Hello,

We sell injection moulding machines to makers of food tubs. About 60 a year of our customers want a robot with the press, so we need a top-entry Cartesian robot with an in-mould-labelling head. It should be priced in the middle of the market.

The robot brings a wrap-round label into the cavity, takes the finished tub off the core and sets it rim down on a conveyor 1.4 m from the mould's centre. A tub weighs up to 250 g and is 140 mm deep. The cavity narrows from 181 mm at the rim to 169 mm at 100 mm depth, then runs straight to its floor at 140 mm. With the mould open, 560 mm is free between the core's end and the cavity's rim. The label must lie within 0.5 mm and stay put until the plastic arrives. Our moulds can't be altered.

Strokes are 1,700 mm across the press, 800 mm along it and 1,100 mm down, at 1.6 m/s on both horizontal axes. Other tools will follow, so plan for a 5 kg payload. The usual mould centre lies 700 mm below the waiting height, and the robot may spend 3 seconds in the mould. The arm must not fall when power fails.

Pedestal, cabinet and pendant are ours. The pedestal stands in line with the mould's centre. Its top takes six M16 bolts from below, in two rows 180 mm apart at 140 mm pitch, and has one 12 mm dowel in each row, 35 mm from the middle bolt. Above it, 2,150 mm is free under the crane. The robot may be 2,800 mm long across the press and weigh 250 kg, without pedestal and cabinet.

Supply is 230 V, 1.5 kW, and air at 0.49 MPa. The press speaks EUROMAP 67. Everything runs indoors, inside the press's interlocked guard.

Regards

The designer's answer:

**What has to pass through the mould**

The tightest moment is leaving the mould, when the head carries a 140 mm tub and there is 560 mm between core and cavity. That leaves 420 mm for the head itself, label side to tub side.

The label needs a true position, and the tub only has to be dropped. So I fix the label mandrel to the arm and let only the gripper tip. Putting both on one swinging wrist would add its play to the label and make it swing nearly 4 kg more. From the wrist pivot the mandrel reaches 315 mm one way and the cup 85 mm the other: 400 mm, or 540 mm with the tub.

Vacuum holds the label on the mandrel. Vacuum ports in the cavity would hold it afterwards, but the moulds can't be altered, so I charge the label instead. The mandrel's lining is conductive acetal at up to 30 kV, and the label clings to the earthed cavity. The lining tapers from 178 to about 166 mm, which leaves roughly 1.3 mm to the cavity all round. Four ribbed acetal posts insulate it. At 30 kV IEC 60664-1 would ask for about 150 mm of surface path from the lining to earthed metal, and posts 30 mm long with three grooves would give about 68. Each further groove adds 15 mm of path for 7 mm of length, so the posts have nine and are 72 mm long, which makes 158 mm.

**One long arm or a telescope**

A telescopic arm saves height but needs a second guide, a second belt and more joints between carriage and label. A single 1,850 mm arm at the top of its stroke stands 1,918 mm above the pedestal, and the crane leaves 2,150 mm. The single arm wins. It is an 80 x 50 aluminium extrusion on one size 20 rail, with two blocks 310 mm apart.

Its price is sway. With 10 kg at the wrist, 1,533 mm below the lower block, an acceleration of 5.5 m/s² bends it by at least 55 x 1533³ / (3 x 69,000 x 1.05 million) = 0.9 mm. The arm must settle before the mandrel enters the cavity, and again before the label is released.

**Beams**

The crosswise beam overhangs. At full reach its carriage, arm and payload weigh about 53 kg, 1,205 mm from the traverse's centre. An aluminium section 190 high and 80 deep has a second moment of about 20 million mm⁴. Over the 1,120 mm beyond the outer bolts it sags 520 x 1120³ / (3 x 69,000 x 20 million) = 0.2 mm. A steel tube of that outline with 5 mm walls would weigh about 20 kg/m against 12.6, and the traverse would have to accelerate it. The 10 mm front wall also takes the rail threads directly.

That overhang twists the traverse beam with about 0.8 kN m, so it must be a closed section. An open channel of the same wall would twist hundreds of times more. I choose a 250 x 150 x 6 steel tube. At the far end of the travel the carriage's middle stands about 1,300 mm beyond the foot. Its load bends the beam by 0.2 mm, and the twist lowers the arm another 0.4 mm. That only matters for dropping tubs. At the mould the carriage stands over the foot. A 10 mm wall would add about 57 kg and break the mass limit.

Size 25 rails lie 190 mm apart on welded pads, milled after stress relief because a rolled tube is not straight enough.

**Moving it**

A ball screw is out. At 1.6 m/s a 40 mm lead needs 2,400 rpm, and a 25 mm screw spanning 2 m whips below 1,800 even with both ends clamped. A rack would work, but it must be greased along its whole open length, and a belt runs dry. So each axis has a T10 belt clamped at both ends and lifted by two idlers round a 20-tooth pulley. On the horizontal axes the motor rides along the belt; on the vertical axis the belt goes up and down with the arm. One turn is 200 mm, and twelve teeth mesh.

- Traverse: 750 W, 10:1. 4.5 N m x 10 x 0.95 / 0.0318 m gives 1,340 N peak for about 101 kg, or 13 m/s² at most. The meshed teeth bear 1,420 N.
- Crosswise: 400 W, 10:1, about 700 N peak for 53 kg. The teeth bear 1,110 N.
- Vertical: 750 W, 5:1, 358 N rated and 1,070 N peak. Arm and payload weigh 262 N. The teeth bear 1,280 N. The motor's spring brake holds 5 x 5 / 0.0318 = 785 N, three times the weight.

The arm's two shock absorbers take 104 J, and the 30 mm between plate and arm leave no room for thicker ones. At 4,000 rpm the vertical drive would reach 2.66 m/s. A run onto the lower stops would then bring 94 J plus 9 J of weight, about 10 J from the spinning motor and, if that still pushes, 1,070 N x 0.035 m = 37 J: about 150 J in all. So the drive is limited to 1.7 m/s, where such a run brings 39 + 9 + 4 + 37 = 89 J.

The pulleys overhang their reducers, so these have tapered roller output bearings for 4,200 N radial, 2,800 N on the crosswise axis.

The wrist has two positions, so a servo would be wasted there. A 50 mm air cylinder moves a rack past a 25-tooth, module 2 pinion. Pulling is its weaker way: 864 N at 25 mm gives 21.6 N m, and I count on 21. Ninety degrees takes 39.3 mm of its 40 mm stroke, and stop screws end the swing before the piston bottoms.

Only air pressure holds the wrist, so a 5 kg tool would swing down when it fails. A piloted check valve in the cylinder's upper port therefore traps the air that keeps the wrist level. Its pilot hose comes from the lower port, and a bleed lets the air out for service.

**Sixty a year**

Dies and casting patterns would be spread over too few pieces. Plates and blocks are milled from 6061 aluminium, covers are laser-cut and rolled from 1.5 mm steel, and the mandrel is turned from acetal. Only the two extrusions need a die, and the arm and beam earn it with their chambers. Guides, belts, motors, reducers, cylinder, valves and cable chains are bought. The belts run open because the press's guard encloses them.

**Lines, assembly and service**

The supply lines start at one connector panel on the traverse beam's left side, and those for the arm run through three self-supporting chains. The chains of the two horizontal axes have dividers, and a shelf between two layers of lines. On the arm, each valve unit covers a window, so what connects behind it can be drawn out, connected and pushed back.

The traverse beam gets its rails first. Its carriage is built on the bench with drive, belt and crosswise beam, then lowered onto the blocks. The crosswise carriage follows from the front and the arm from below, then wrist, head, chains and covers. The hood is open below, so once the buffer that stands through its end wall is unscrewed, it lifts off over the cables.

**Check against the brief**

- Strokes 1,700, 800 and 1,100 mm: met, with travel limits of -1,140 to 560, -350 to 450 and -910 to 190 mm. Horizontal speed 1.6 m/s: met, at 4,800 motor rpm of 5,000 at most.
- Payload 5 kg: met for the axes. At the vertical drive's peak (40 m/s² felt by the load) the wrist sees about 18 of its 21 N m with the load's centre at the cup's face. A longer load needs gentler moves. This 30 mm cup holds only 57 N and is for tubs.
- Tub 250 g, set down rim first: met. Lifting at 7.8 m/s² tips it with 0.31 N m, and the cup resists about 0.85. Conveyor 1.4 m from the mould's centre: met, the traverse goes from 450 to -950 mm.
- Mould opening: 540 of 560 mm, which leaves 10 mm each side for a tub that may hang askew on its cup: to be tested. Cavity: the mandrel fits with about 1.3 mm all round once the arm has settled.
- Label within 0.5 mm: to be tested. Reducer play is 0.07 mm at the belt; sway decides. The 72 mm posts bend (72 / 30)³ = 14 times as far as 30 mm ones would, so the test must cover them too.
- Label stays put, moulds unaltered: holding by charge is to be tested; no mould work is needed.
- 3 s in the mould: to be tested. Down and up take 0.63 s each at 7.8 m/s² and 1.7 m/s at most, and the moves along the press, about 150, 290 and 140 mm, 1.1 s at 5.5 m/s². That makes 2.4 s before valve and settling times. The program's own cycle makes the same moves at steady speeds, so it shows their order and not their times.
- Arm held without power: met, the brake holds 785 N against 262 N.
- Height 1,918 of 2,150 mm and length about 2,520 of 2,800 mm: met.
- Mass 250 kg: met by estimate. I budgeted 195 kg, but the pieces add up to about 223 kg. It must be weighed.
- Pedestal pattern: met, with six M16 threads in rows 180 mm apart at 140 mm pitch, and a 12 mm dowel hole 35 mm from each middle one.
- Air at 0.49 MPa: met for the wrist, whose 21.6 N m is worked out at it. That the ejector reaches its 0.8 bar of vacuum at this pressure isn't shown, and its maker's curve must be checked.
- 230 V: met, the motors are made for it. 1.5 kW: to be tested. At rated force and full speed both horizontal axes put 1.1 kW into their belts and the vertical 0.6 kW at 1.7 m/s, with losses on top, so they must not all run hard together. The controller's program has to stagger them.
- EUROMAP 67: a cam strip and an arm-up switch give "mould area free". To be tested with the cabinet.
- Sixty a year: met by the choice of processes. Middle price: not costed, which must be done before release.

Weak spots, and what must change:

- The posts' surface path of 158 mm is only just above the 150 asked for, so they must be kept clean. Their length leaves no more than 20 mm free in the mould opening.
- The rubber buffers on the horizontal axes survive a jog, not a full-speed crash, so a safe stop at the ends of these axes is missed. Hydraulic absorbers must replace them, for 0.5 x 101 x 1.6² = 129 J on the traverse and 68 J crosswise, plus what the motors add. Their stroke and the strength of what carries them must be worked out, and the beams may grow longer, the traverse beam by 280 mm at most.

The model below still has the rubber buffers, and they hold up its release.

design.py (build123d, millimetres) builds the pieces and their assembly, and ends with product, the parts list, where each made piece names the folder of its shop programs. Its other words: bodies: what moves as one, the first standing still; joins: how the copies of a body hold; joints: a tree, each at 0 in the pose drawn; stops: copies that meet at the end of a range; loops: pins that close a linkage; couples: gears, screws, belts and cables; cables: drawn only; order: each copy with the way it comes from, and how far; show: about six seconds of the product at work; stands: false if it is held, hung or bolted down; mounted: what a wall, door or bench holds; yearly: how many are made in a year; spec: the ratings, loads, sizes and flows of such a product; drives: what moves each axis; tools: tool points with their payload. Part 1 of 5:

FILE: design.py
"""Top-entry servo Cartesian robot with an in-mould-labelling head."""
import math
from collections import namedtuple

from build123d import *


UP, DOWN, LEFT, RIGHT, FRONT, BACK = (0, 0, 1), (0, 0, -1), (-1, 0, 0), (1, 0, 0), (0, -1, 0), (0, 1, 0)
SIDES = (-1, 1)
LEAD = 0.5  # lead-in of bores, spigots and shaft ends

# ---------------------------------------------------------------- screws and holes
PITCH = {3: 0.5, 4: 0.7, 5: 0.8, 6: 1, 8: 1.25, 10: 1.5, 12: 1, 16: 2, 20: 1.5}  # M12 and M20 are the fine threads of switches, plugs and shock absorbers
CLEAR = {3: 3.4, 4: 4.5, 5: 5.5, 6: 6.6, 8: 9, 10: 11}
SINK = {4: 8, 5: 10, 6: 11, 8: 14, 10: 18}
CAP_HEAD = {3: (5.5, 2.5), 4: (7, 3), 5: (8.5, 4), 6: (10, 5), 8: (13, 6), 10: (16, 8)}  # ISO 4762: head, key
BUTTON_HEAD = {4: (7.6, 2.2, 2.5), 5: (9.5, 2.75, 3), 8: (14, 4.4, 5)}  # ISO 7380: head, height, key
DOWEL_FIT, PEG_D, PEG_L = 0.02, 4, 14  # the small dowels of wrist and tool stand half in each piece
Holes = namedtuple("Holes", "kind d points way depth blind sink", defaults=(False, None))


def tapped(m, points, way, depth, blind=False):
    return Holes("tap", m, points, way, depth, blind)


def cleared(m, points, way, depth, sink=0):
    return Holes("drill", CLEAR[m], points, way, depth, False, (SINK[m], sink) if sink else None)


def drilled(d, points, way, depth, blind=False):
    return Holes("drill", d, points, way, depth, blind)


def reamed(d, points, way, depth, blind=False):
    return Holes("ream", d, points, way, depth, blind)


def pressed(d, points, way, depth, blind=False):
    """Holes that hold ISO 2338 dowels tight."""
    return reamed(d - DOWEL_FIT, points, way, depth, blind)


def slipped(d, points, way, depth, blind=False):
    """Holes that slip over ISO 2338 dowels."""
    return reamed(d + DOWEL_FIT, points, way, depth, blind)


def frame(origin, x, y):
    return Location(Plane(origin=origin, x_dir=x, z_dir=Vector(x).cross(Vector(y))))


def spot(at, point):
    return tuple((at * Pos(*point)).position)


def heading(at, way):
    return tuple(round(v, 6) for v in (at * Pos(*way)).position - at.position)


def carried(at, row):
    return row._replace(points=[spot(at, p) for p in row.points], way=heading(at, row.way))


def ring(diameter, count, z, start=45):
    turns = [math.radians(start + k * 360 / count) for k in range(count)]
    return [(diameter / 2 * math.cos(a), diameter / 2 * math.sin(a), z) for a in turns]


def spaced(count, pitch, middle=0):
    return [middle + (k - (count - 1) / 2) * pitch for k in range(count)]


def oblong(x0, x1, y0, y1, r=0):
    """Corners of a rectangle, clockwise, each with its radius."""
    return [(x0, y0, r), (x0, y1, r), (x1, y1, r), (x1, y0, r)]


# ---------------------------------------------------------------- sheet covers
SKIN, FOLD = 1.5, 3  # cover sheet, and the outside radius of its folds
SLIP = 0.25  # between a cover and the machined plate that it slips over
TRAY_T, BRACKET_T = 2, 4


def bowed(half, flat, bulge):
    """Outside of a cap: two flat flanges and a rolled bow between them."""
    slope, land = 2 * math.atan(bulge / half), 5
    radius = round((half / math.cos(slope) - land) / math.tan(slope))
    return [(0, half, 0), (flat, half, FOLD), (flat + half * math.tan(slope), 0, radius), (flat, -half, FOLD), (0, -half, 0)]


# ---------------------------------------------------------------- profile rails, ISO 12090 sizes 25 and 20
Guide = namedtuple("Guide", "size width height waist screw hole head sink top gap across length steel along apart deep")
GUIDE_25 = Guide(25, 23, 22, 16.6, 6, 7, 11, 9, 40, 5.5, 48, 84, 58, 35, 35, 8)
GUIDE_20 = Guide(20, 20, 17.5, 14.6, 5, 6, 9.5, 8.5, 30, 4.6, 44, 77.5, 50.5, 36, 32, 7)
RAIL_PITCH = 60
Y_RAIL_L, Y_RAIL_SCREWS = 2100, spaced(35, RAIL_PITCH)
X_RAIL_L, X_RAIL_SCREWS = 1240, spaced(21, RAIL_PITCH, 10)
Z_RAIL_L, Z_RAIL_SCREWS = 1620, spaced(27, RAIL_PITCH)
SHOULDER_W, SHOULDER_H = 3.5, 3  # the milled edge that a master rail is pushed against
DATUM_D, DATUM_L, DATUM_OUT = 5, 12, 5  # the dowels that a guide block is pushed against


def block_threads(g):
    return tapped(g.screw, [(a * g.along / 2, b * g.apart / 2, g.top) for a in SIDES for b in SIDES], DOWN, g.deep)


def datum_holes(g, at, side, places):
    """Dowel holes in the plate that carries the block at, beside that flank of it."""
    return carried(at, pressed(DATUM_D, [(x, side * (g.across + DATUM_D) / 2, g.top) for x in places], UP, DATUM_L - DATUM_OUT + 1, True))


# ---------------------------------------------------------------- belt drives
# In a drive's frame the pulley turns about z, z = 0 is the face of its plate, and the belt runs along x.
TOOTH_PITCH, TOOTH_H, TOOTH_ROOT, TOOTH_TIP, BELT_T = 10, 2.5, 5.3, 3.5, 2  # T10 with high-flex cords: 15 teeth and back idlers of 50 at least
PULLEY_TEETH, MESHED_TEETH, PULLEY_FLANGE_D, PULLEY_FLANGE_T = 20, 12, 68, 1.5
PULLEY_R = PULLEY_TEETH * TOOTH_PITCH / (2 * math.pi)
TUCK = math.pi * (MESHED_TEETH / PULLEY_TEETH - 0.5)  # the idlers tuck each strand this far under the pulley
RISE, BELT_Z, FLOOR, SHAFT_END = 60, 20, 12, 30  # pulley over the belt, belt off the plate, plate under the reducer
SHAFT_WASHER_D, SHAFT_WASHER_T = 30, 2
IDLER_D, IDLER_Z, IDLER_L, IDLER_BORE = 50, 2, 36, 30
BEARING_BORE, BEARING_D, BEARING_W, BEARING_RING = 15, 35, 11, 21.4  # 6202-2RS
SPACER_D, SPACER_W, BEARING_PRESS, WASHER_T = 20, 6, 0.02, 3
BEARING_Z = (BELT_Z - SPACER_W / 2 - BEARING_W, BELT_Z + SPACER_W / 2)  # the belt runs midway between them
SPACER_Z, STACK_L = BEARING_Z[0] + BEARING_W, BEARING_Z[1] + BEARING_W
PIN_COLLAR_D, PIN_COLLAR_T, PIN_SPIGOT_D, PIN_SPIGOT_L, PIN_L, PIN_BORE, PIN_PLAY = 28, 4, 16, 6, STACK_L - LEAD, 8.5, 0.01
IDLER_R, IDLER_BITE = IDLER_D / 2 + BELT_T / 2, 0.2  # the tensioned belt presses on its idlers
IDLER_X = (PULLEY_R + IDLER_R - (RISE - IDLER_R) * math.sin(TUCK)) / math.cos(TUCK)
IDLER_SPOTS = [(s * IDLER_X, IDLER_R - RISE - IDLER_BITE, 0) for s in SIDES]
# Servo flanges 80 and 60, on planetary reducers 90 and 70 whose output bearings are made for overhung pulleys
Size = namedtuple("Size", "square outside radial pilot circle screw shaft key collar body adapter motor_pilot motor_circle motor_shaft reach hub clamp stack")
SIZE_80 = Size(80, 90, 4200, 68, 80, 6, 22, 6, 30, 60, 33, 70, 90, 19, 35, 48, 5, 98)
SIZE_60 = Size(60, 70, 2800, 52, 62, 5, 16, 5, 20, 47, 28, 50, 70, 14, 30, 38, 4, 98)
Y_RATIO, X_RATIO, Z_RATIO = 10, 10, 5
MOTOR_FLANGE, PILOT_H, BRAKE_L, ENCODER_L, SOCKET_X, SOCKET_L = 8, 3, 36, 27, 9, 10
KEY_L, PLUG_D, PLUG_H, PLUG_OUT = 22, 16, 22, 20
WIDE_BELT, NARROW_BELT = 32, 25


def drive_holes(size, thick):
    """The seat of a reducer and of two idlers, in a plate of that thickness."""
    back, seat = [(0, 0, -thick)], PIN_SPIGOT_L + LEAD
    return [drilled(size.outside + 2, back, UP, thick - FLOOR, True),
            reamed(size.pilot, [(0, 0, -FLOOR)], UP, PILOT_H + LEAD, True),
            drilled(size.collar + 8, [(0, 0, PILOT_H + LEAD - FLOOR)], UP, FLOOR - PILOT_H - LEAD),
            cleared(size.screw, ring(size.circle, 4, 0), DOWN, FLOOR, size.screw),
            reamed(PIN_SPIGOT_D, IDLER_SPOTS, DOWN, seat, True),
            tapped(8, [(x, y, -seat) for x, y, _ in IDLER_SPOTS], DOWN, thick - seat)]


# Belt clamps: x runs from the mouth into the clamp, z = 0 is the face that carries it
CLAMP_L, CLAMP_W, CLAMP_H, CAP_L, CAP_T, COVER_STUD_X = 104, 46, 14, 80, 10, 10
GROOVES, GROOVE_W, GROOVE_H = spaced(8, TOOTH_PITCH, CAP_L / 2), 5.4, 2.6
GROOVE_FLOOR = GROOVE_W - GROOVE_H * (TOOTH_ROOT - TOOTH_TIP) / TOOTH_H  # the flanks slope as the teeth do
CHANNEL_PLAY, CHANNEL_H = 0.5, BELT_T - 0.2  # the cap seats on the clamp, either side of the belt
BELT_OFF = CLAMP_H + BELT_T / 2
TAIL_X, TAIL_Y, SLIDE = 91, 9, TOOTH_PITCH / 2  # a clamp slides through one whole tooth
SLOT_L = CLEAR[5] + 2 * SLIDE
LUG_X, LUG_L, LUG_W = 117, 14, 36
CAP_SPOTS = [(x, s * 19.5) for x in (GROOVES[1], GROOVES[-2]) for s in SIDES]
CLAMP_THREADS = tapped(4, [(x, y, CLAMP_H - GROOVE_H) for x, y in CAP_SPOTS], DOWN, CLAMP_H - GROOVE_H)
TENSION_THREAD = tapped(6, [(CLAMP_L, 0, CLAMP_H / 2)], LEFT, 22, True)
CAP_THREAD = tapped(4, [(COVER_STUD_X, 0, CAP_T)], DOWN, CAP_T - CHANNEL_H)
CAP_HOLES = [cleared(4, [(x, y, CAP_T) for x, y in CAP_SPOTS], DOWN, CAP_T), CAP_THREAD]
TAIL_SEAT = tapped(5, [(TAIL_X, s * TAIL_Y, 0) for s in SIDES], DOWN, 0)
FIXED_SEAT = carried(Pos(SLIDE, 0, 0), TAIL_SEAT)  # the other clamp hangs on the ends of its slots
LUG_SEAT = tapped(5, [(LUG_X, s * TAIL_Y, 0) for s in SIDES], DOWN, 0)
LUG_HOLES = [cleared(5, [(0, s * TAIL_Y, CLAMP_H) for s in SIDES], DOWN, CLAMP_H), cleared(6, [(LUG_L / 2, 0, CLAMP_H / 2)], LEFT, LUG_L)]

# ---------------------------------------------------------------- cable chains; x runs toward the bend, y toward the moving run
Chain = namedtuple("Chain", "name pitch high wide inner_bar outer_bar links reach lift bend screw dividers")
BACK_BEND = 0.3  # self-supporting chain: each link stops on its neighbour when the run is straight
CHAIN_SIDE, CHAIN_GAP, CHAIN_PIN, CHAIN_EYE, CHAIN_FOOT, DIVIDER_T, DIVIDER_L = 3, 0.3, 10, 17, 2, 2, 8
Y_CHAIN = Chain("Y", 50, 48, 100, 16, 18, 28, -400, 183, 30, 5, (-15, 15))
X_CHAIN = Chain("X", 56, 45, 68, 16, 26, 15, 0, 215, 33, 5, (-7, 9))
Z_CHAIN = Chain("Z", 42, 30, 54, 19, 38, 31, 714, 158, 30, 4, ())


def end_length(c):
    return c.high / 2 + 32


def end_seat(c, way):
    """The two screws of a chain's end, on the face that carries it."""
    return tapped(c.screw, [(way * (end_length(c) - 15), -c.high / 2 - CHAIN_FOOT, s * (c.wide / 2 - 16)) for s in SIDES], FRONT, 0)


# ---------------------------------------------------------------- where the links stand
BEAM_TOP, BEAM_MIDDLE, PAD_T = 540, -273, 6
Y_PLATE_T, X_BEAM_H, X_BEAM_D, X_PLATE_T = 23, 190, 80, 15
CARRIAGE_X, ARM_X, ARM_W, ARM_D, ARM_FOOT_Z = 755, 54, 80, 50, -447
TRAVERSE = Pos(0, BEAM_MIDDLE, BEAM_TOP)
Y_CARRIAGE = Pos(0, 0, BEAM_TOP + PAD_T + GUIDE_25.top)
X_BEAM = Y_CARRIAGE * Pos(0, 0, Y_PLATE_T + X_BEAM_H / 2)
X_CARRIAGE = X_BEAM * Pos(CARRIAGE_X, -GUIDE_20.top, 0)
ARM = X_CARRIAGE * Pos(ARM_X, -X_PLATE_T - GUIDE_20.top - ARM_D / 2, ARM_FOOT_Z)
Y_RANGE, X_RANGE, Z_RANGE, WRIST_RANGE = (-1140, 560), (-350, 450), (-910, 190), (0, 90)  # the controller's limits
OVERTRAVEL = 5  # from those limits to the limit switches, and to the arm's shock absorbers

Y_BELT_X, Y_DRIVE_Y, X_DRIVE_X, Z_DRIVE_Z, Z_BLOCK_T = -46, -55, -58, 258, 30
Y_DRIVE = Y_CARRIAGE * frame((Y_BELT_X + RISE, Y_DRIVE_Y, 0), BACK, RIGHT)
WEB_L = GUIDE_20.top + X_BEAM_D / 2 + BELT_Z
X_DRIVE = X_CARRIAGE * frame((X_DRIVE_X, WEB_L, X_BEAM_H / 2 + BELT_OFF + RISE), RIGHT, UP)
Z_DRIVE = X_CARRIAGE * frame((ARM_X - ARM_W / 2 - BELT_OFF - RISE, -X_PLATE_T - Z_BLOCK_T, Z_DRIVE_Z), UP, LEFT)
Y_MOUTHS = (-1045, 1055)  # the clamps' mouths from the middle of the beam
Y_ANCHORS = (Y_MOUTHS[0], Y_MOUTHS[1] + SLIDE)
Y_SPAN = [BEAM_MIDDLE - Y_DRIVE_Y + y for y in Y_MOUTHS]
X_SPAN, Z_SPAN = (-597, 613), (-349, 1031)


def clamp_places(drive, span):
    """The tensioned clamp and the fixed one."""
    return [drive * frame((x, -RISE - BELT_OFF, BELT_Z), (s, 0, 0), (0, 0, -s)) for x, s in zip(span, SIDES)]


def clamp_seats(link, drive, span, depth):
    first, last = (link.inverse() * at for at in clamp_places(drive, span))
    return [carried(at, row._replace(depth=depth)) for at, row in ((first, TAIL_SEAT), (first, LUG_SEAT), (last, FIXED_SEAT))]


Y_CHAIN_AT = frame((-193, -441, BEAM_TOP - 111), FRONT, UP)
X_CHAIN_AT = frame((848, 122, BEAM_TOP + 244), RIGHT, UP)
Z_CHAIN_AT = frame((694, 12, BEAM_TOP + 564), UP, FRONT)
CHAIN_ENDS = {c.name: (at * Rot(flip, 0, 0), at * Pos(c.reach, c.lift) * Rot(0, 0, 180) * Rot(180, 0, 0))
              for c, at, flip in ((Y_CHAIN, Y_CHAIN_AT, 0), (X_CHAIN, X_CHAIN_AT, 0), (Z_CHAIN, Z_CHAIN_AT, 180))}


def chain_seat(at, c, moving, depth):
    """Where an end of chain c is screwed down, in the frame at."""
    return carried(at.inverse() * CHAIN_ENDS[c.name][moving], end_seat(c, 1 if moving else -1)._replace(depth=depth))


def bored_for(row):
    """Clearance holes in place of a row of threads."""
    return row._replace(kind="drill", d=CLEAR[row.d])


# ---------------------------------------------------------------- traverse beam; z = 0 is its top
BEAM_L, BEAM_W, BEAM_H, BEAM_R = 2450, 250, 150, 12
BEAM_WALL = 6
Y_RAIL_X, PAD_W = 95, GUIDE_25.width + 2 * SHOULDER_W
PAD = [(-PAD_W / 2, 0, 0), (-PAD_W / 2, PAD_T + SHOULDER_H, 0), (-GUIDE_25.width / 2, PAD_T + SHOULDER_H, 0), (-GUIDE_25.width / 2, PAD_T, 0), (PAD_W / 2, PAD_T, 0), (PAD_W / 2, 0, 0)]
PAD_HOLES = [tapped(6, [(0, y, PAD_T) for y in Y_RAIL_SCREWS], DOWN, PAD_T)]
FOOT_L, FOOT_W, FOOT_T, FOOT_X, FOOT_Y = 350, 40, 20, 90, 620  # two bars inside, close to the webs, take the pedestal's six M16 bolts
FOOT_BOLTS, FOOT_KEEPERS, FOOT_BOLT_HOLE = spaced(3, 140), spaced(2, 140), 17.5
FOOT_HOLES = [tapped(m, [(0, y, 0) for y in row], UP, FOOT_T) for m, row in ((16, FOOT_BOLTS), (5, FOOT_KEEPERS))]
SOLE_T, SOLE_DOWEL_D, SOLE_DOWEL_Y = 6, 12, 35  # two milled soles stand on the pedestal, each over one of its dowels
SOLE_HOLES = [drilled(FOOT_BOLT_HOLE, [(0, y, 0) for y in FOOT_BOLTS], UP, SOLE_T), slipped(SOLE_DOWEL_D, [(0, SOLE_DOWEL_Y, 0)], UP, SOLE_T),
              Holes("countersink", CLEAR[5], [(0, y, 0) for y in FOOT_KEEPERS], UP, SOLE_T, False, (11.2, 2.85))]
CAM_W, CAM_T, CAM_L, CAM_X, CAM_Y = 12, 5, 820, 55, -590
CAM_SCREWS = spaced(4, 260)
CAM_HOLES = [Holes("countersink", CLEAR[4], [(0, y, CAM_T) for y in CAM_SCREWS], DOWN, CAM_T, False, (9, 2.25))]
END_CAP_LAP, END_CAP_SCREW, END_CAP_PLAY = 15, 7, 2.5  # a cap bears on the top and one side; the play opposite takes the rolled tube's tolerance
END_CAP = bowed((BEAM_H + END_CAP_PLAY) / 2 + SKIN, END_CAP_LAP + 3, 31)
END_CAP_W = BEAM_W + END_CAP_PLAY
END_CAP_HOLES = [cleared(5, [(END_CAP_SCREW, END_CAP[0][1], -END_CAP_PLAY / 2)], FRONT, SKIN)]
END_CHEEK_HOLES = [cleared(5, [(END_CAP_SCREW, END_CAP_PLAY / 2, SKIN)], DOWN, SKIN)]
ARCH_Y, ARCH_L, ARCH_W, ARCH_H, ARCH_NOSE, ARCH_SCREW_X = 1066, 143, 187, 73, 22, 52
ARCH = [(0, ARCH_H, 0), (74, ARCH_H, 155), (ARCH_L, ARCH_NOSE, FOLD), (ARCH_L, 0, 0)]
ARCH_CHEEK = [(0, 0, 0), *ARCH]
END_BLOCK_T, END_BLOCK_Y, END_BLOCK_H, END_BLOCK_STEP = 46, 1068, ARCH_H - SKIN, (20, 4)  # z = 0 is its inner face, and its top steps down under the arch
END_BLOCK_ROWS, END_BLOCK_SCREW_X, END_BLOCK_GRIP = (10, 36), 16, 53
ARCH_HOLES = [cleared(5, [(END_BLOCK_Y + END_BLOCK_ROWS[0] - ARCH_Y, ARCH_H, s * ARCH_SCREW_X) for s in SIDES], FRONT, SKIN)]
END_BLOCK_SIDE = [(28, 0, 0), (28, 51, 6), (62, 51, 2), (62, END_BLOCK_H, 0)]
END_BLOCK = [*((-x, y, r) for x, y, r in END_BLOCK_SIDE), *END_BLOCK_SIDE[::-1]]
END_BLOCKS = [TRAVERSE * frame((0, s * END_BLOCK_Y, 0), (-s, 0, 0), UP) for s in SIDES]
Y_BUFFER_Z, EXTENSION_L = PAD_T + GUIDE_25.top + 11, 20  # the near buffer stands out, so that the guide blocks stay on their rails
ARCH_THREADS = tapped(5, [(s * ARCH_SCREW_X, END_BLOCK_H, END_BLOCK_ROWS[0]) for s in SIDES], FRONT, 11, True)
END_BLOCK_SCREWS = cleared(8, [(s * END_BLOCK_SCREW_X, END_BLOCK_H, z) for s in SIDES for z in END_BLOCK_ROWS], FRONT, END_BLOCK_H, END_BLOCK_H - END_BLOCK_GRIP)
BUFFER_THREAD = tapped(8, [(0, Y_BUFFER_Z, 0)], UP, 18, True)
END_BLOCK_HOLES = [BUFFER_THREAD, ARCH_THREADS, END_BLOCK_SCREWS,
                   tapped(10, [(0, END_BLOCK_H - END_BLOCK_STEP[1], END_BLOCK_ROWS[1] - 2)], FRONT, 20, True)]  # takes a DIN 580 lifting eye, with the arch off
ANCHOR_FROM, ANCHOR_L, ANCHOR_H, ANCHOR_T, ANCHOR_SCREWS = 12, LUG_X + LUG_L / 2, 44, 20, (24, 50, 76)
ANCHOR = [(ANCHOR_FROM, 0, 0), (ANCHOR_FROM, ANCHOR_H, 0), (ANCHOR_L - 10, ANCHOR_H, 0), (ANCHOR_L, ANCHOR_H - 6, 0), (ANCHOR_L, 0, 0)]
ANCHOR_X, Y_BELT_H = Y_BELT_X - BELT_OFF - ANCHOR_T / 2, PAD_T + GUIDE_25.top - BELT_Z
ANCHOR_HOLES = [tapped(5, [(x, Y_BELT_H + s * TAIL_Y, ANCHOR_T) for x in (TAIL_X, LUG_X) for s in SIDES], DOWN, ANCHOR_T),
                cleared(6, [(x, ANCHOR_H, ANCHOR_T / 2) for x in ANCHOR_SCREWS], FRONT, ANCHOR_H, 7)]
Y_TRAY_L, Y_TRAY_Y, Y_TRAY_SCREW_H = 1050, -625, 58
Y_TRAY = [(0, 70, 0), (0, 0, 2 * TRAY_T), (-128, 0, 2 * TRAY_T), (-128, 35, 0)]
Y_TRAY_AT = frame((-BEAM_W / 2, BEAM_MIDDLE + Y_TRAY_Y, Y_CHAIN_AT.position.Z - Y_CHAIN.high / 2 - CHAIN_FOOT - TRAY_T), RIGHT, UP)
Y_TRAY_HOLES = [cleared(5, [(-TRAY_T, Y_TRAY_SCREW_H, z) for z in spaced(5, 250)], RIGHT, TRAY_T), bored_for(chain_seat(Y_TRAY_AT, Y_CHAIN, 0, TRAY_T))]
PANEL_H, PANEL_Y, SOCKET_W, SOCKET_H, SOCKET_SCREW = 70, -280, 96, 40, (50, 26)
PANEL = [(0, 45, 0), (0, 0, 2 * TRAY_T), (-132, 0, 2 * TRAY_T), (-132, 20, 0)]
PANEL_AT = frame((-BEAM_W / 2, PANEL_Y, Y_CHAIN_AT.position.Z + 12), RIGHT, BACK)
PANEL_MIDDLE = Y_CHAIN_AT.position.X + BEAM_W / 2
SOCKET_THREADS = tapped(4, [(a * SOCKET_SCREW[0], b * SOCKET_SCREW[1], 0) for a in SIDES for b in SIDES], UP, 6)
SOCKET_ON_PANEL = frame((PANEL_MIDDLE, TRAY_T, 0), RIGHT, DOWN)
PANEL_HOLES = [cleared(5, [(-TRAY_T, 32, s * 20) for s in SIDES], RIGHT, TRAY_T),
               cleared(4, [(x, 0, z) for x, _, z in carried(SOCKET_ON_PANEL, SOCKET_THREADS).points], BACK, TRAY_T)]


def threads_under(link, at, row, depth):
    """The threads in a link that a row of clearance holes leads to."""
    size = next(m for m, d in CLEAR.items() if d == row.d)
    ends = [tuple(Vector(p) + Vector(row.way) * row.depth) for p in row.points]
    return carried(link.inverse() * at, tapped(size, ends, row.way, depth))


Y_SWITCH_Y, LIMIT_X, STUD_H = -118, 32, 4  # one switch reads the cam strip, the other a stud at each end of the travel
Y_LOCK = (0, 150)  # an M8 bolt through the carriage locks it for transport
BEAM_EARTH = (-BEAM_W / 2, -72, -50)
END_CAP_Y = BEAM_L / 2 - END_CAP_LAP
BEAM_HOLES = {
    "rails": tapped(6, [(s * Y_RAIL_X, y, 0) for s in SIDES for y in Y_RAIL_SCREWS], DOWN, BEAM_WALL),
    **{f"end block {k}": threads_under(TRAVERSE, at, END_BLOCK_SCREWS, BEAM_WALL) for k, at in enumerate(END_BLOCKS)},
    "anchors": tapped(6, [(ANCHOR_X, start + s * y, 0) for s, start in zip(SIDES, Y_ANCHORS) for y in ANCHOR_SCREWS], DOWN, BEAM_WALL),
    "cam": tapped(4, [(CAM_X, CAM_Y + y, 0) for y in CAM_SCREWS], DOWN, BEAM_WALL),
    "cap top": tapped(5, [(0, s * (END_CAP_Y + END_CAP_SCREW), 0) for s in SIDES], DOWN, BEAM_WALL),
    **{f"cap side {k}": tapped(5, [(-s * BEAM_W / 2, s * (END_CAP_Y + END_CAP_SCREW), -BEAM_H / 2)], (s, 0, 0), BEAM_WALL) for k, s in enumerate(SIDES)},
    "tray": threads_under(TRAVERSE, Y_TRAY_AT, Y_TRAY_HOLES[0], BEAM_WALL),
    "panel": threads_under(TRAVERSE, PANEL_AT, PANEL_HOLES[0], BEAM_WALL),
    "earth": tapped(5, [BEAM_EARTH], RIGHT, BEAM_WALL),
    "studs": tapped(6, [(LIMIT_X, Y_SWITCH_Y - BEAM_MIDDLE + end + s * OVERTRAVEL, 0) for s, end in zip(SIDES, Y_RANGE)], DOWN, BEAM_WALL),
    "lock": tapped(8, [(Y_LOCK[0], Y_LOCK[1] - BEAM_MIDDLE, 0)], DOWN, BEAM_WALL),
    **{name: drilled(d, [(s * FOOT_X, FOOT_Y + y, -BEAM_H) for s in SIDES for y in row], UP, BEAM_WALL)
       for name, d, row in (("foot", FOOT_BOLT_HOLE, FOOT_BOLTS), ("keepers", CLEAR[5], FOOT_KEEPERS), ("dowels", SOLE_DOWEL_D + 1, [SOLE_DOWEL_Y]))}}

# ---------------------------------------------------------------- traverse carriage; z = 0 is the plate's underside
HOOD_W, HOOD_FRONT, HOOD_BACK, HOOD_H, HOOD_R, HOOD_SCREW_Z = 247, -135, 190, 276, 130, 10
HOOD = [(HOOD_FRONT, 0, 0), (HOOD_FRONT, HOOD_H, HOOD_R), (HOOD_BACK, HOOD_H, HOOD_R), (HOOD_BACK, 0, 0)]
HOOD_END_X, HOOD_RIGHT_SCREWS, HOOD_LEFT_SCREWS = 21, (-62, 178), (178,)
HOOD_HOLES = [cleared(5, [(HOOD_FRONT, HOOD_SCREW_Z, HOOD_END_X)], RIGHT, SKIN), cleared(5, [(HOOD_BACK, HOOD_SCREW_Z, HOOD_END_X)], LEFT, SKIN)]
BUFFER_D, BUFFER_L, BUFFER_OFF = 27, 36, 17
BEAM_SLOT_H, BELT_SLOT_H, BELT_SLOT_W = Y_PLATE_T + X_BEAM_H + 1, 243, 56
CABLE_WAY_Y, CABLE_WAY_H = 152, 222  # open below, so that the hood lifts off over the cables
HOOD_RIGHT = [*HOOD, (CABLE_WAY_Y, 0, 0), (CABLE_WAY_Y, CABLE_WAY_H, 8), ((X_BEAM_D + BELT_SLOT_W) / 2, CABLE_WAY_H, 0),
              ((X_BEAM_D + BELT_SLOT_W) / 2, BELT_SLOT_H, 2), ((X_BEAM_D - BELT_SLOT_W) / 2, BELT_SLOT_H, 2),
              ((X_BEAM_D - BELT_SLOT_W) / 2, BEAM_SLOT_H, 0), (-1, BEAM_SLOT_H, 0), (-1, 0, 0)]
HOOD_RIGHT_HOLES = [cleared(5, [(y, HOOD_SCREW_Z, SKIN) for y in HOOD_RIGHT_SCREWS], DOWN, SKIN),
                    drilled(BUFFER_D + 1, [(-BUFFER_OFF, Y_PLATE_T + X_BEAM_H / 2, SKIN)], DOWN, SKIN)]
HOOD_LEFT = [*HOOD, (160, 0, 0), (160, 130, 15), (-85, 130, 15), (-85, 0, 0)]
HOOD_LEFT_HOLES = [cleared(5, [(y, HOOD_SCREW_Z, SKIN) for y in HOOD_LEFT_SCREWS], DOWN, SKIN)]
Y_PLATE_X, Y_PLATE_FRONT, Y_PLATE_BACK = HOOD_W / 2 - SLIP, HOOD_FRONT + SKIN + SLIP, HOOD_BACK - SKIN - SLIP
Y_PLATE = oblong(-Y_PLATE_X, Y_PLATE_X, Y_PLATE_FRONT, Y_PLATE_BACK, 3)
Y_BLOCKS = [frame((s * Y_RAIL_X, y, -GUIDE_25.top), BACK, LEFT) for s in SIDES for y in (-98, 140)]
BEAM_BOLTS = [(s * 85, y) for s in SIDES for y in (24, 58)]
DOWELS, DOWEL_D, DOWEL_L = [(s * 45, 41) for s in SIDES], 8, 20
Y_DATUMS = [datum_holes(GUIDE_25, at, 1, [0]) for at in Y_BLOCKS[2:]]
Y_CHAIN_PLATE, Y_CHAIN_PLATE_T, Y_CHAIN_PLATE_SPOTS = oblong(-250, -78, -40, 20, 4), 5, [(-90, -25), (-112, -25)]
Y_CHAIN_PLATE_AT = Y_CARRIAGE * Pos(0, 0, -Y_CHAIN_PLATE_T)
Y_CHAIN_PLATE_HOLES = [tapped(5, [(x, y, Y_CHAIN_PLATE_T) for x, y in Y_CHAIN_PLATE_SPOTS], DOWN, Y_CHAIN_PLATE_T),
                       chain_seat(Y_CHAIN_PLATE_AT, Y_CHAIN, 1, Y_CHAIN_PLATE_T)]
HOOD_THREADS = [tapped(5, [(Y_PLATE_X, y, HOOD_SCREW_Z) for y in HOOD_RIGHT_SCREWS], LEFT, 11, True),
                tapped(5, [(-Y_PLATE_X, y, HOOD_SCREW_Z) for y in HOOD_LEFT_SCREWS], RIGHT, 11, True),
                tapped(5, [(HOOD_END_X, Y_PLATE_FRONT, HOOD_SCREW_Z)], BACK, 11, True),
                tapped(5, [(HOOD_END_X, Y_PLATE_BACK, HOOD_SCREW_Z)], FRONT, 11, True)]
Y_PLATE_HOLES = [*(carried(Y_CARRIAGE.inverse() * Y_DRIVE, row) for row in drive_holes(SIZE_80, Y_PLATE_T)),
                 cleared(6, [(*spot(at, p)[:2], Y_PLATE_T) for at in Y_BLOCKS for p in block_threads(GUIDE_25).points], DOWN, Y_PLATE_T, 10),
                 cleared(10, [(x, y, 0) for x, y in BEAM_BOLTS], UP, Y_PLATE_T, 11),
                 pressed(DOWEL_D, [(x, y, Y_PLATE_T) for x, y in DOWELS], DOWN, Y_PLATE_T), *Y_DATUMS,
                 tapped(12, [(x, Y_SWITCH_Y, Y_PLATE_T) for x in (CAM_X, LIMIT_X)], DOWN, Y_PLATE_T),
                 cleared(8, [(*Y_LOCK, Y_PLATE_T)], DOWN, Y_PLATE_T),
                 cleared(5, [(x, y, Y_PLATE_T) for x, y in Y_CHAIN_PLATE_SPOTS], DOWN, Y_PLATE_T), *HOOD_THREADS]

# ---------------------------------------------------------------- crosswise beam; y = 0 is its rail face, z = 0 its middle
X_BEAM_FROM, X_BEAM_TO, X_RAIL_Z, X_RAIL_X, RAIL_STOP_X, HOME_STUD_X = -115, 1455, 72, 765, 1397, 1334
X_BEAM_WALL, X_BEAM_BACK, X_BEAM_WEB, X_WEB_Z = 10, 5, 4, 40
X_BEAM_SECTION = oblong(0, X_BEAM_D, -X_BEAM_H / 2, X_BEAM_H / 2, 4)
X_BEAM_ROOMS = [oblong(X_BEAM_WALL, X_BEAM_D - X_BEAM_BACK, *sorted(span), 2) for span in (
    (X_BEAM_WEB / 2 - X_WEB_Z, X_WEB_Z - X_BEAM_WEB / 2), *((s * (X_WEB_Z + X_BEAM_WEB / 2), s * (X_BEAM_H / 2 - X_BEAM_WALL)) for s in SIDES))]
X_SHOULDER_Z = -X_RAIL_Z - GUIDE_20.width / 2  # the lower rail stands on it
X_EYE, X_LOCK_X = (1000, 66), -20  # the third lifting eye, and the carriage's M8 transport bolt
NUT_BAR_L, NUT_BAR_W, NUT_BAR_T, NUT_BAR_Y = 210, 55, 12, 41
NUT_BAR_HOLES = [tapped(10, [(x, y - NUT_BAR_Y, 0) for x, y in BEAM_BOLTS], UP, NUT_BAR_T)]
BRACKET_L, BRACKET_W, BRACKET_BASE, BRACKET_NOSE, BRACKET_H, BRACKET_SCREW = 25, 68, 6, 26, 30, 24
BRACKET = [(-BRACKET_W / 2, 0, 0), (-BRACKET_W / 2, BRACKET_BASE, 1), (-BRACKET_NOSE / 2, BRACKET_BASE, 5), (-BRACKET_NOSE / 2, BRACKET_H, 1),
           (BRACKET_NOSE / 2, BRACKET_H, 1), (BRACKET_NOSE / 2, BRACKET_BASE, 5), (BRACKET_W / 2, BRACKET_BASE, 1), (BRACKET_W / 2, 0, 0)]
BRACKET_HOLES = [cleared(6, [(s * BRACKET_SCREW, BRACKET_BASE, BRACKET_L / 2) for s in SIDES], FRONT, BRACKET_BASE), tapped(8, [(0, BUFFER_OFF, BRACKET_L)], DOWN, BRACKET_L)]
BRACKETS = [X_BEAM * frame((96, 0, 0), UP, FRONT), X_BEAM * frame((1437, 0, 0), DOWN, FRONT)]
X_CAP_LAP, X_CAP_SCREW, X_CAP_PLAY = 13, 6, 1.6  # it bears on the top and the back; the play opposite takes the extrusion's tolerance
X_CAP = bowed((X_BEAM_D + X_CAP_PLAY) / 2 + SKIN, X_CAP_LAP + 3, 17)
X_CAP_W = X_BEAM_H + X_CAP_PLAY
X_CAP_HOLES = [cleared(4, [(X_CAP_SCREW, X_CAP[0][1], X_CAP_PLAY / 2)], FRONT, SKIN)]
X_CHEEK_HOLES = [cleared(4, [(X_CAP_SCREW, X_CAP_PLAY / 2, SKIN)], DOWN, SKIN)]
BELT_COVER_L, BELT_COVER_W, BELT_COVER_LAP, SPACER_L = 134, 49, 4, 8
BELT_COVER_H = CLAMP_H + CAP_T + SPACER_L + SKIN
BELT_COVER = [(0, BELT_COVER_H, 0), (76, BELT_COVER_H, 420), (BELT_COVER_L, 19, FOLD), (BELT_COVER_L, 0, 0)]
BELT_CHEEK = [(0, 0, 0), *BELT_COVER]
BELT_COVER_HOLES = [cleared(4, [(BELT_COVER_LAP + COVER_STUD_X, BELT_COVER_H, 0)], FRONT, SKIN)]
X_TRAY_FLOOR = X_CHAIN_AT.position.Z - X_CHAIN.high / 2 - CHAIN_FOOT - TRAY_T
X_TRAY_L, X_TRAY = 900, [(0, 37, 0), (0, 0, 2 * TRAY_T), (-80, 0, 2 * TRAY_T), (-80, 18, 0)]
X_TRAY_AT = frame((910, X_BEAM_D, X_TRAY_FLOOR), FRONT, UP)
X_TRAY_HOLES = [cleared(5, [(-TRAY_T, 26, z) for z in spaced(4, 280)], RIGHT, TRAY_T), bored_for(chain_seat(X_TRAY_AT, X_CHAIN, 0, TRAY_T))]
DUCT_L, DUCT = 320, [(-50, 76, 0), (0, 76, 2 * TRAY_T), (0, 0, 2 * TRAY_T), (-78, 0, 0)]
DUCT_AT = frame((288, X_BEAM_D, X_TRAY_FLOOR), FRONT, UP)
DUCT_HOLES = [cleared(5, [(-TRAY_T, 20, z) for z in spaced(2, 260)], RIGHT, TRAY_T)]
X_CAP_X = X_BEAM_TO - X_CAP_LAP
X_CLAMP_SEATS = clamp_seats(X_BEAM, X_DRIVE, X_SPAN, X_BEAM_WALL)
X_BEAM_HOLES = {
    "rails": tapped(5, [(X_RAIL_X + x, 0, s * X_RAIL_Z) for s in SIDES for x in X_RAIL_SCREWS], BACK, X_BEAM_WALL),
    "rail stops": tapped(6, [(RAIL_STOP_X, 0, s * X_RAIL_Z) for s in SIDES], BACK, X_BEAM_WALL),
    "stud": tapped(6, [(HOME_STUD_X, 0, 0)], BACK, X_BEAM_WALL),
    "root bracket": threads_under(X_BEAM, BRACKETS[0], BRACKET_HOLES[0], X_BEAM_WALL),
    "end bracket": threads_under(X_BEAM, BRACKETS[1], BRACKET_HOLES[0], X_BEAM_WALL),
    "bolts": cleared(10, [(x, y, -X_BEAM_H / 2) for x, y in BEAM_BOLTS], UP, X_BEAM_WALL),
    "dowels": slipped(DOWEL_D, [(x, y, -X_BEAM_H / 2) for x, y in DOWELS], UP, X_BEAM_WALL),
    "cap top": tapped(4, [(X_CAP_X + X_CAP_SCREW, X_BEAM_D / 2, X_BEAM_H / 2)], DOWN, X_BEAM_WALL),
    "cap back": tapped(4, [(X_CAP_X + X_CAP_SCREW, X_BEAM_D, 0)], FRONT, X_BEAM_BACK),
    "eye": tapped(10, [(*X_EYE, X_BEAM_H / 2)], DOWN, X_BEAM_WALL),
    "lock": tapped(8, [(CARRIAGE_X + X_LOCK_X, 0, 0)], BACK, X_BEAM_WALL),
    "tray": threads_under(X_BEAM, X_TRAY_AT, X_TRAY_HOLES[0], X_BEAM_BACK),
    "duct": threads_under(X_BEAM, DUCT_AT, DUCT_HOLES[0], X_BEAM_BACK),
    **dict(zip(("tensioner", "lug", "anchor"), X_CLAMP_SEATS))}

# ---------------------------------------------------------------- crosswise carriage; y = 0 is the plate's back
X_PLATE_X, X_PLATE_LOW, X_PLATE_HIGH = 153, -95, 370
X_PLATE = oblong(-X_PLATE_X, X_PLATE_X, X_PLATE_LOW, X_PLATE_HIGH, 3)
X_BLOCKS = [frame((a * 114, GUIDE_20.top, b * X_RAIL_Z), (a, 0, 0), (0, 0, a)) for a in SIDES for b in SIDES]
Z_BLOCKS = [frame((ARM_X, -X_PLATE_T - GUIDE_20.top, z), (0, 0, s), (s, 0, 0)) for z, s in ((0, -1), (310, 1))]
X_DATUMS = [datum_holes(GUIDE_20, at, a, [0]) for a, at in zip(SIDES, X_BLOCKS[::2])]  # the plate hangs on its two lower blocks
Z_DATUMS = [datum_holes(GUIDE_20, at, -s, spaced(2, GUIDE_20.along)) for s, at in zip(SIDES, Z_BLOCKS)]  # all four in one line
Z_BLOCK, Z_BLOCK_SPOTS = oblong(-66, 66, -65, 54, 5), [(s * x, y) for x, y in ((56, 40), (18, -55)) for s in SIDES]
Z_BLOCK_SCREWS = cleared(6, [(x, y, 0) for x, y in Z_BLOCK_SPOTS], DOWN, Z_BLOCK_T, 6.5)
Z_BLOCK_HOLES = [*drive_holes(SIZE_80, Z_BLOCK_T), Z_BLOCK_SCREWS]
MOTOR_PLATE_T, WEB_T, WEB_X, WEB_LOW, WEB_HIGH, WEB_SCREWS = 20, 15, 86, -52, 40, (-34, 28)
MOTOR_PLATE = oblong(-WEB_X - WEB_T / 2, WEB_X + WEB_T / 2, WEB_LOW, WEB_HIGH, 2)
MOTOR_PLATE_HOLES = [*drive_holes(SIZE_60, MOTOR_PLATE_T), cleared(6, [(s * WEB_X, y, -MOTOR_PLATE_T) for s in SIDES for y in WEB_SCREWS], UP, MOTOR_PLATE_T, 6.5)]
WEB = oblong(0, WEB_L, WEB_LOW, WEB_HIGH)
WEB_HOLES = [tapped(6, [(x, y, WEB_T / 2) for y in WEB_SCREWS], way, 14, True) for x, way in ((0, RIGHT), (WEB_L, LEFT))]
GUARD_THREADS = tapped(4, [(x, WEB_HIGH, WEB_T / 2) for x in spaced(2, 50, WEB_L / 2)], FRONT, 10, True)
WEBS = [X_DRIVE * frame((s * WEB_X + WEB_T / 2, 0, 0), UP, BACK) for s in SIDES]
GUARD, GUARD_AT = oblong(-WEB_X - WEB_T / 2, WEB_X + WEB_T / 2, 1 - WEB_L, MOTOR_PLATE_T, 3), X_DRIVE * frame((0, WEB_HIGH, 0), RIGHT, DOWN)
GUARD_HOLES = [cleared(4, [(x, y, SKIN) for at in WEBS for x, y, _ in carried(GUARD_AT.inverse() * at, GUARD_THREADS).points], DOWN, SKIN)]
RIB_X, RIB_T, RIB_D, RIB_LOW, RIB_HIGH, RIB_SCREWS = 107, 10, 60, -90, 350, (-35, 35, 130, 230, 330)  # stiffens the plate between the arm's blocks
RIB_AT, RIB_THREADS = X_CARRIAGE * Pos(RIB_X, -X_PLATE_T, 0), tapped(5, [(0, 0, z) for z in RIB_SCREWS], FRONT, 13, True)
ARM_SWITCH, ARM_SWITCH_L = (-45, 110), 38  # in the rib, y from the plate's face
ARM_SWITCH_THREAD = tapped(12, [(RIB_T / 2, *ARM_SWITCH)], LEFT, RIB_T)
PROP_L, PROP_STUD, PROP_SPOTS, PAD_D, PAD_H = 60, 8, [(-40, z) for z in (-45, 140)], 15, 15  # padded stand-offs behind the wide cover's free edge
STOP_L, STOP_W, STOP_H, STOP_LANE, STOP_SINK, STOP_DOWEL_D, STOP_DOWEL_L = 56, 16, 24, 31.5, 6.5, 6, 16
STOP_HOLES = [cleared(6, [(x, 0, STOP_H) for x in spaced(2, 36)], DOWN, STOP_H, STOP_SINK), slipped(STOP_DOWEL_D, [(0, 0, STOP_H)], DOWN, STOP_H)]
CARRIAGE_STOPS = [X_CARRIAGE * frame((s * (X_PLATE_X - STOP_W / 2), 0, 0), UP, RIGHT) for s in SIDES]
# Two double-ended shock absorbers, one each side of the arm's rail, catch the arm at both ends of its travel
SHOCK_D, SHOCK_BODY, SHOCK_L, SHOCK_STROKE, SHOCK_LANE, SHOCK_OFF, SHOCK_Z = 20, 123, 224, 35, 33, 14.5, 240
HOLDER_W, HOLDER_L, HOLDER_H, HOLDER_WEB, HOLDER_GAP, HOLDER_SINK = 92, 44, 28.5, 11.5, 30, 6.5  # x runs up the arm, z = 0 is the plate's face
HOLDER_AT = X_CARRIAGE * frame((ARM_X, -X_PLATE_T, SHOCK_Z), UP, LEFT)
HOLDER_SCREWS = cleared(6, [(x, 0, HOLDER_WEB) for x in spaced(2, 28)], DOWN, HOLDER_WEB, HOLDER_SINK)
HOLDER_DOWELS = slipped(STOP_DOWEL_D, [(0, y, HOLDER_WEB) for y in spaced(2, 16)], DOWN, HOLDER_WEB)
SHOCK_THREADS = tapped(SHOCK_D, [(-HOLDER_L / 2, s * SHOCK_LANE, SHOCK_OFF) for s in SIDES], RIGHT, HOLDER_L)
X_SWITCH, Z_SWITCH = (128, 0), (ARM_X + STOP_LANE, SHOCK_Z + SHOCK_L / 2)
SWITCH_D, SWITCH_L, SWITCH_GAP = 12, 80, 2


def dowels_under(link, at, row, wall):
    """The tight holes in a link's wall for the dowels that a row of holes slips over; blind where the wall is thick enough."""
    depth = min(wall, STOP_DOWEL_L / 2 + 1)
    return carried(link.inverse() * at, pressed(row.d - DOWEL_FIT, [(x, y, 0) for x, y, _ in row.points], DOWN, depth, depth < wall))


X_HANGER_W, X_HANGER = 40, [(0, -56, 0), (0, 0, 2 * BRACKET_T), (185, 0, 0)]
X_HANGER_AT = frame((808, -GUIDE_20.top, X_CHAIN_AT.position.Z + X_CHAIN.lift - X_CHAIN.high / 2 - CHAIN_FOOT), BACK, UP)
X_HANGER_HOLES = [cleared(5, [(BRACKET_T, -40, s * 10) for s in SIDES], LEFT, BRACKET_T), bored_for(chain_seat(X_HANGER_AT, X_CHAIN, 1, BRACKET_T))]
Z_POST, Z_POST_T = oblong(-25, 25, -70, -5, 2), 25
Z_POST_AT = frame((Z_CHAIN_AT.position.X, -GUIDE_20.top, Z_CHAIN_AT.position.Z), LEFT, UP)
Z_POST_HOLES = [cleared(5, [(s * 15, -59, Z_POST_T) for s in SIDES], DOWN, Z_POST_T, 5.5), chain_seat(Z_POST_AT, Z_CHAIN, 0, Z_POST_T)]
COVER_FRONT, COVER_BACK, COVER_LOW, COVER_STEP, COVER_TOP, COVER_R = -92, 70, -93, 276, 405, 100
COVER = [(COVER_FRONT, COVER_LOW, 0), (COVER_FRONT, COVER_TOP, COVER_R), (COVER_BACK, COVER_TOP, 0)]
COVER_CHEEK = [*COVER, (COVER_BACK, COVER_STEP, 2), (-1, COVER_STEP, 2), (-1, COVER_LOW, 0)]
COVER_SCREWS = (-X_RAIL_Z, 177)
COVER_CHEEK_HOLES = [cleared(4, [(-X_PLATE_T / 2, z, SKIN) for z in COVER_SCREWS], DOWN, SKIN)]

LEFT_COVER_W, RIGHT_COVER_W, CLAMP_NOTCH_W, CLAMP_NOTCH_Z = 158, 57, 26, 284
CHAIN_NOTCH_Y, CHAIN_NOTCH_W = 18, 72
COVER_THREADS = [tapped(4, [(s * X_PLATE_X, -X_PLATE_T / 2, z) for z in COVER_SCREWS], (-s, 0, 0), 10, True) for s in SIDES]
TO_CARRIAGE = X_CARRIAGE.inverse()
X_PLATE_HOLES = {
    "x blocks": cleared(5, [(x, -X_PLATE_T, z) for at in X_BLOCKS for x, _, z in carried(at, block_threads(GUIDE_20)).points], BACK, X_PLATE_T, 5.3),
    "z blocks": cleared(5, [(x, 0, z) for at in Z_BLOCKS for x, _, z in carried(at, block_threads(GUIDE_20)).points], FRONT, X_PLATE_T, 5.3),
    "webs": cleared(6, [(x, -X_PLATE_T, z) for at in WEBS for x, _, z in carried(TO_CARRIAGE * at, WEB_HOLES[1]).points], BACK, X_PLATE_T, 6.5),
    "rib": cleared(5, [(RIB_X, 0, z) for z in RIB_SCREWS], FRONT, X_PLATE_T, 5.3),
    "props": tapped(4, [(x, -X_PLATE_T, z) for x, z in PROP_SPOTS], BACK, X_PLATE_T),
    "reducer": drilled(SIZE_80.outside + 4, [spot(TO_CARRIAGE * Z_DRIVE, (0, 0, -Z_BLOCK_T))], BACK, X_PLATE_T),
    "z drive": threads_under(X_CARRIAGE, Z_DRIVE, Z_BLOCK_SCREWS, X_PLATE_T),
    **{f"stop {k}": threads_under(X_CARRIAGE, at, STOP_HOLES[0], X_PLATE_T) for k, at in enumerate(CARRIAGE_STOPS)},
    **{f"stop dowel {k}": dowels_under(X_CARRIAGE, at, STOP_HOLES[1], X_PLATE_T) for k, at in enumerate(CARRIAGE_STOPS)},
    "holder": threads_under(X_CARRIAGE, HOLDER_AT, HOLDER_SCREWS, X_PLATE_T),
    "holder dowels": dowels_under(X_CARRIAGE, HOLDER_AT, HOLDER_DOWELS, X_PLATE_T),
    **{f"datum {k}": row for k, row in enumerate([*X_DATUMS, *Z_DATUMS])},
    "lock": cleared(8, [(X_LOCK_X, -X_PLATE_T, 0)], BACK, X_PLATE_T),
    "switches": tapped(SWITCH_D, [(x, -X_PLATE_T, z) for x, z in (X_SWITCH, Z_SWITCH)], BACK, X_PLATE_T),
    "hanger": threads_under(X_CARRIAGE, X_HANGER_AT, X_HANGER_HOLES[0], X_PLATE_T),
    "post": threads_under(X_CARRIAGE, Z_POST_AT, Z_POST_HOLES[0], X_PLATE_T),
    "left cover": COVER_THREADS[0], "right cover": COVER_THREADS[1]}

# ---------------------------------------------------------------- arm; z = 0 is the foot of its tube
ARM_L, Z_RAIL_Z = 1850, 970
ARM_FRONT_WALL, ARM_SIDE_WALL, ARM_BACK_WALL, PLUG_PLAY = 4, 5, 8, 1.2
ARM_SECTION = oblong(-ARM_W / 2, ARM_W / 2, -ARM_D / 2, ARM_D / 2, 3)
ROOM_X, ROOM_FRONT, ROOM_BACK = ARM_W / 2 - ARM_SIDE_WALL, ARM_FRONT_WALL - ARM_D / 2, ARM_D / 2 - ARM_BACK_WALL
ARM_ROOM = oblong(-ROOM_X, ROOM_X, ROOM_FRONT, ROOM_BACK, 1)
ARM_PLUG = oblong(PLUG_PLAY - ROOM_X, ROOM_X, ROOM_FRONT, ROOM_BACK - PLUG_PLAY, 2)  # its screws draw it into the front right corner; the play opposite takes the extrusion's tolerance
TOP_CAP, TOP_CAP_T, TOP_PLUG_L, TOP_SCREW = oblong(-48, 42, -27, 27, 2), 5, 14, 8
TOP_CAP_HOLES = [tapped(4, [(0, ROOM_FRONT, -TOP_SCREW)], BACK, 10, True), tapped(4, [(ROOM_X, 0, -TOP_SCREW)], LEFT, 10, True)]
CYLINDER_W, CYLINDER_L, CYLINDER_TIES, CYLINDER_ROD, CYLINDER_NECK, CYLINDER_PORT, CYLINDER_STROKE = 65.5, 85, 46.5, 16, 8, 8.2, 40  # ISO 21287, 50 x 40
TIE_SPOTS = [(a * CYLINDER_TIES / 2, b * CYLINDER_TIES / 2) for a in SIDES for b in SIDES]
ARM_FOOT, ARM_FOOT_T, FOOT_PLUG_L, FOOT_SCREWS, FOOT_SIDE_Z = oblong(-36, 36, -33, 33, 3), 21, 36, (10, 25), 14
ARM_FOOT_HOLES = [cleared(6, [(x, y, FOOT_PLUG_L) for x, y in TIE_SPOTS], DOWN, FOOT_PLUG_L + ARM_FOOT_T, FOOT_PLUG_L + 6),
                  tapped(5, [(0, ROOM_FRONT, z) for z in FOOT_SCREWS], BACK, 14, True),
                  tapped(5, [(ROOM_X, 0, FOOT_SIDE_Z)], LEFT, 14, True)]
ARM_STOP_Z = [SHOCK_Z - ARM_FOOT_Z - end + s * (OVERTRAVEL + (SHOCK_L + STOP_L) / 2) for s, end in zip(SIDES, Z_RANGE[::-1])]
ARM_STOPS = [ARM * frame((s * STOP_LANE, ARM_D / 2, z), UP, RIGHT) for z in ARM_STOP_Z for s in SIDES]
FLAG_L, FLAG_W, FLAG_T, MOULD_FREE = 220, 12, 5, -20  # the arm-up switch sees it from that height to the top of the travel
FLAG_AT = ARM * frame((ARM_W / 2, ARM_SWITCH[0] + GUIDE_20.top + ARM_D / 2, ARM_SWITCH[1] - ARM_FOOT_Z - MOULD_FREE - FLAG_L / 2), BACK, UP)
FLAG_HOLES = [Holes("countersink", CLEAR[4], [(0, y, FLAG_T) for y in spaced(2, 180)], DOWN, FLAG_T, False, (9, 2.25))]
BOX_X, BOX_Z, BOX_W, BOX_H, BOX_SCREWS = -57, 1391, 184, 128, (-63, -13)
ARM_COVER = bowed(BOX_H / 2, 43, 18)
BOX_AT = ARM * frame((BOX_X, -ARM_D / 2, BOX_Z), FRONT, UP)  # x points forward, z to the left
ARM_COVER_HOLES = [cleared(4, [(20, -BOX_H / 2, z) for z in BOX_SCREWS], BACK, SKIN)]
SUPPORT_W, SUPPORT_D, SUPPORT_L = 62, 41, 160
SUPPORT_Z = BOX_AT.position.X - Z_CHAIN_AT.position.X
SUPPORT = [(0, SUPPORT_W / 2, 0), (SUPPORT_D, SUPPORT_W / 2, FOLD), (SUPPORT_D, -SUPPORT_W / 2, FOLD), (0, -SUPPORT_W / 2, 0)]
CABLE_NOTCH_W, CABLE_NOTCH_D = 54, 35
BASE_T, BASE_W, BASE_HALF, TONGUE_W, TONGUE_TOP = 4, 181, BOX_H / 2 - SKIN, 50, 150
BASE = [(0, TONGUE_TOP, 0), (0, -BASE_HALF, 2 * BASE_T), (30, -BASE_HALF, 0)][::-1]
CABLE_SLOT_W, CABLE_SLOT_L, ARM_EARTH = 30, 80, (28, BOX_X + 25)
BOARD_L, BOARD_W, BOARD_T, BOARD_Y, BOARD_Z, STANDOFF_L, STANDOFF_D = 90, 60, 1.6, -8, 38, 10, 4.2
BOARD_PLUGS, PLUG_TOP = {"J1": (-17, 21), "J2": (28, 17), "J3": (28, 8.5), "J4": (28, 0), "J5": (28, -8.5), "J6": (28, -17)}, 6  # keyed JST XH
BOARD_SPOTS = [(a * (BOARD_L / 2 - 5), b * (BOARD_W / 2 - 5)) for a in SIDES for b in SIDES]
BOARD_ON_BASE = frame((STANDOFF_L, BOARD_Y, BOARD_Z), DOWN, BACK)
BASE_HOLES = [cleared(4, [(BASE_T, a * 45, BOX_X + b * 25) for a in SIDES for b in SIDES], LEFT, BASE_T),
              tapped(4, [(20, -BASE_HALF, z) for z in BOX_SCREWS], BACK, BASE_T),
              chain_seat(BOX_AT, Z_CHAIN, 1, BASE_T),
              drilled(STANDOFF_D, [(BASE_T, *spot(BOARD_ON_BASE, (x, y, 0))[1:]) for x, y in BOARD_SPOTS], LEFT, BASE_T),
              cleared(4, [(BASE_T, *ARM_EARTH)], LEFT, BASE_T)]


def on_front(x, z):
    """A unit on the arm's front: x to the right, y up, z toward the viewer."""
    return ARM * frame((x, -ARM_D / 2, z), RIGHT, UP)


EJECTOR_Z, EJECTOR_W, EJECTOR_H, EJECTOR_D, SILENCER_H, EARTH = 570, 40, 102, 35, 37, (-24, 692)
EJECTOR_AT = on_front(0, EJECTOR_Z)
EJECTOR_HOLES = cleared(4, [(a * 14, y, EJECTOR_D) for a in SIDES for y in (-8, 10)], DOWN, EJECTOR_D, 4)
EJECTOR_PAD, EJECTOR_PAD_T = oblong(7, EJECTOR_W / 2 - 1, -17, 19, 1), 1.5
EJECTOR_OUTLETS = [(x, -EJECTOR_H / 2 - SILENCER_H, z) for x, z in ((-7, 24), (4, 24), (-2, 12))]  # mandrel suction, mandrel blow-off, cup
COLLET_L, SENSE_D, HOSE_D, SUPPLY_D, PORT_D = 4, 4, 6, 8, 9.73  # push-in ports, and the G1/8 thread
GENERATOR_Z, GENERATOR_W, GENERATOR_H, GENERATOR_D, EAR_T = 279, 54, 103, 26, 3
GENERATOR_AT = on_front(0, GENERATOR_Z)
GENERATOR_HOLES = cleared(4, [(0, s * 62, EAR_T) for s in SIDES], DOWN, EAR_T)
GENERATOR_OUTLET, GENERATOR_STUD, GENERATOR_EARTH = (-GENERATOR_W / 2, -40, 19), (-GENERATOR_W / 2, 30, 12), (-31, 340)
FILTER, FILTER_D, FILTER_AT = oblong(-56, -28, -13, 13, 3), 18, on_front(0, 275)
FILTER_HOLE, FILTER_PORTS = cleared(4, [(-32.5, 0, FILTER_D)], DOWN, FILTER_D), [(-50, 1, HOSE_D), (-50, -1, HOSE_D), (-38, -1, SENSE_D)]  # x, up or down, hose: in, out, to the switch
SENSE_PORT = (-14, 23, 32)
MANIFOLD_Z, MANIFOLD_W, MANIFOLD_H, MANIFOLD_D = 135, 48, 98, 20
MANIFOLD_AT = on_front(0, MANIFOLD_Z)
MANIFOLD_HOLES = cleared(4, [(0, s * 57, EAR_T) for s in SIDES], DOWN, EAR_T)
MANIFOLD_PORTS = tapped(5, [(s * 10, y, MANIFOLD_D) for s in SIDES for y in (7, -12, -31)], DOWN, 6)
# Each unit covers a window in the front wall. Its hose and lead are drawn out through it, plugged, and pushed back in
EJECTOR_INLET, MANIFOLD_INLET = (tapped(PORT_D, [p], UP, 7.5) for p in ((0, 21, 0), (9, -8, 0)))
GENERATOR_SOCKET, MANIFOLD_SOCKET = (0, -6, 0), (-9, -6, 0)
WINDOWS = [(BOX_Z, CABLE_SLOT_L, CABLE_SLOT_W), (EJECTOR_Z + 29, 40, 24), (GENERATOR_Z, 40, 24), (MANIFOLD_Z, 50, 40)]  # height, length, width
GROMMET_Z, GROMMET_HOLE, HOSE_PORT_Z, HOSE_PORT_D = 760, 12, 195, 22
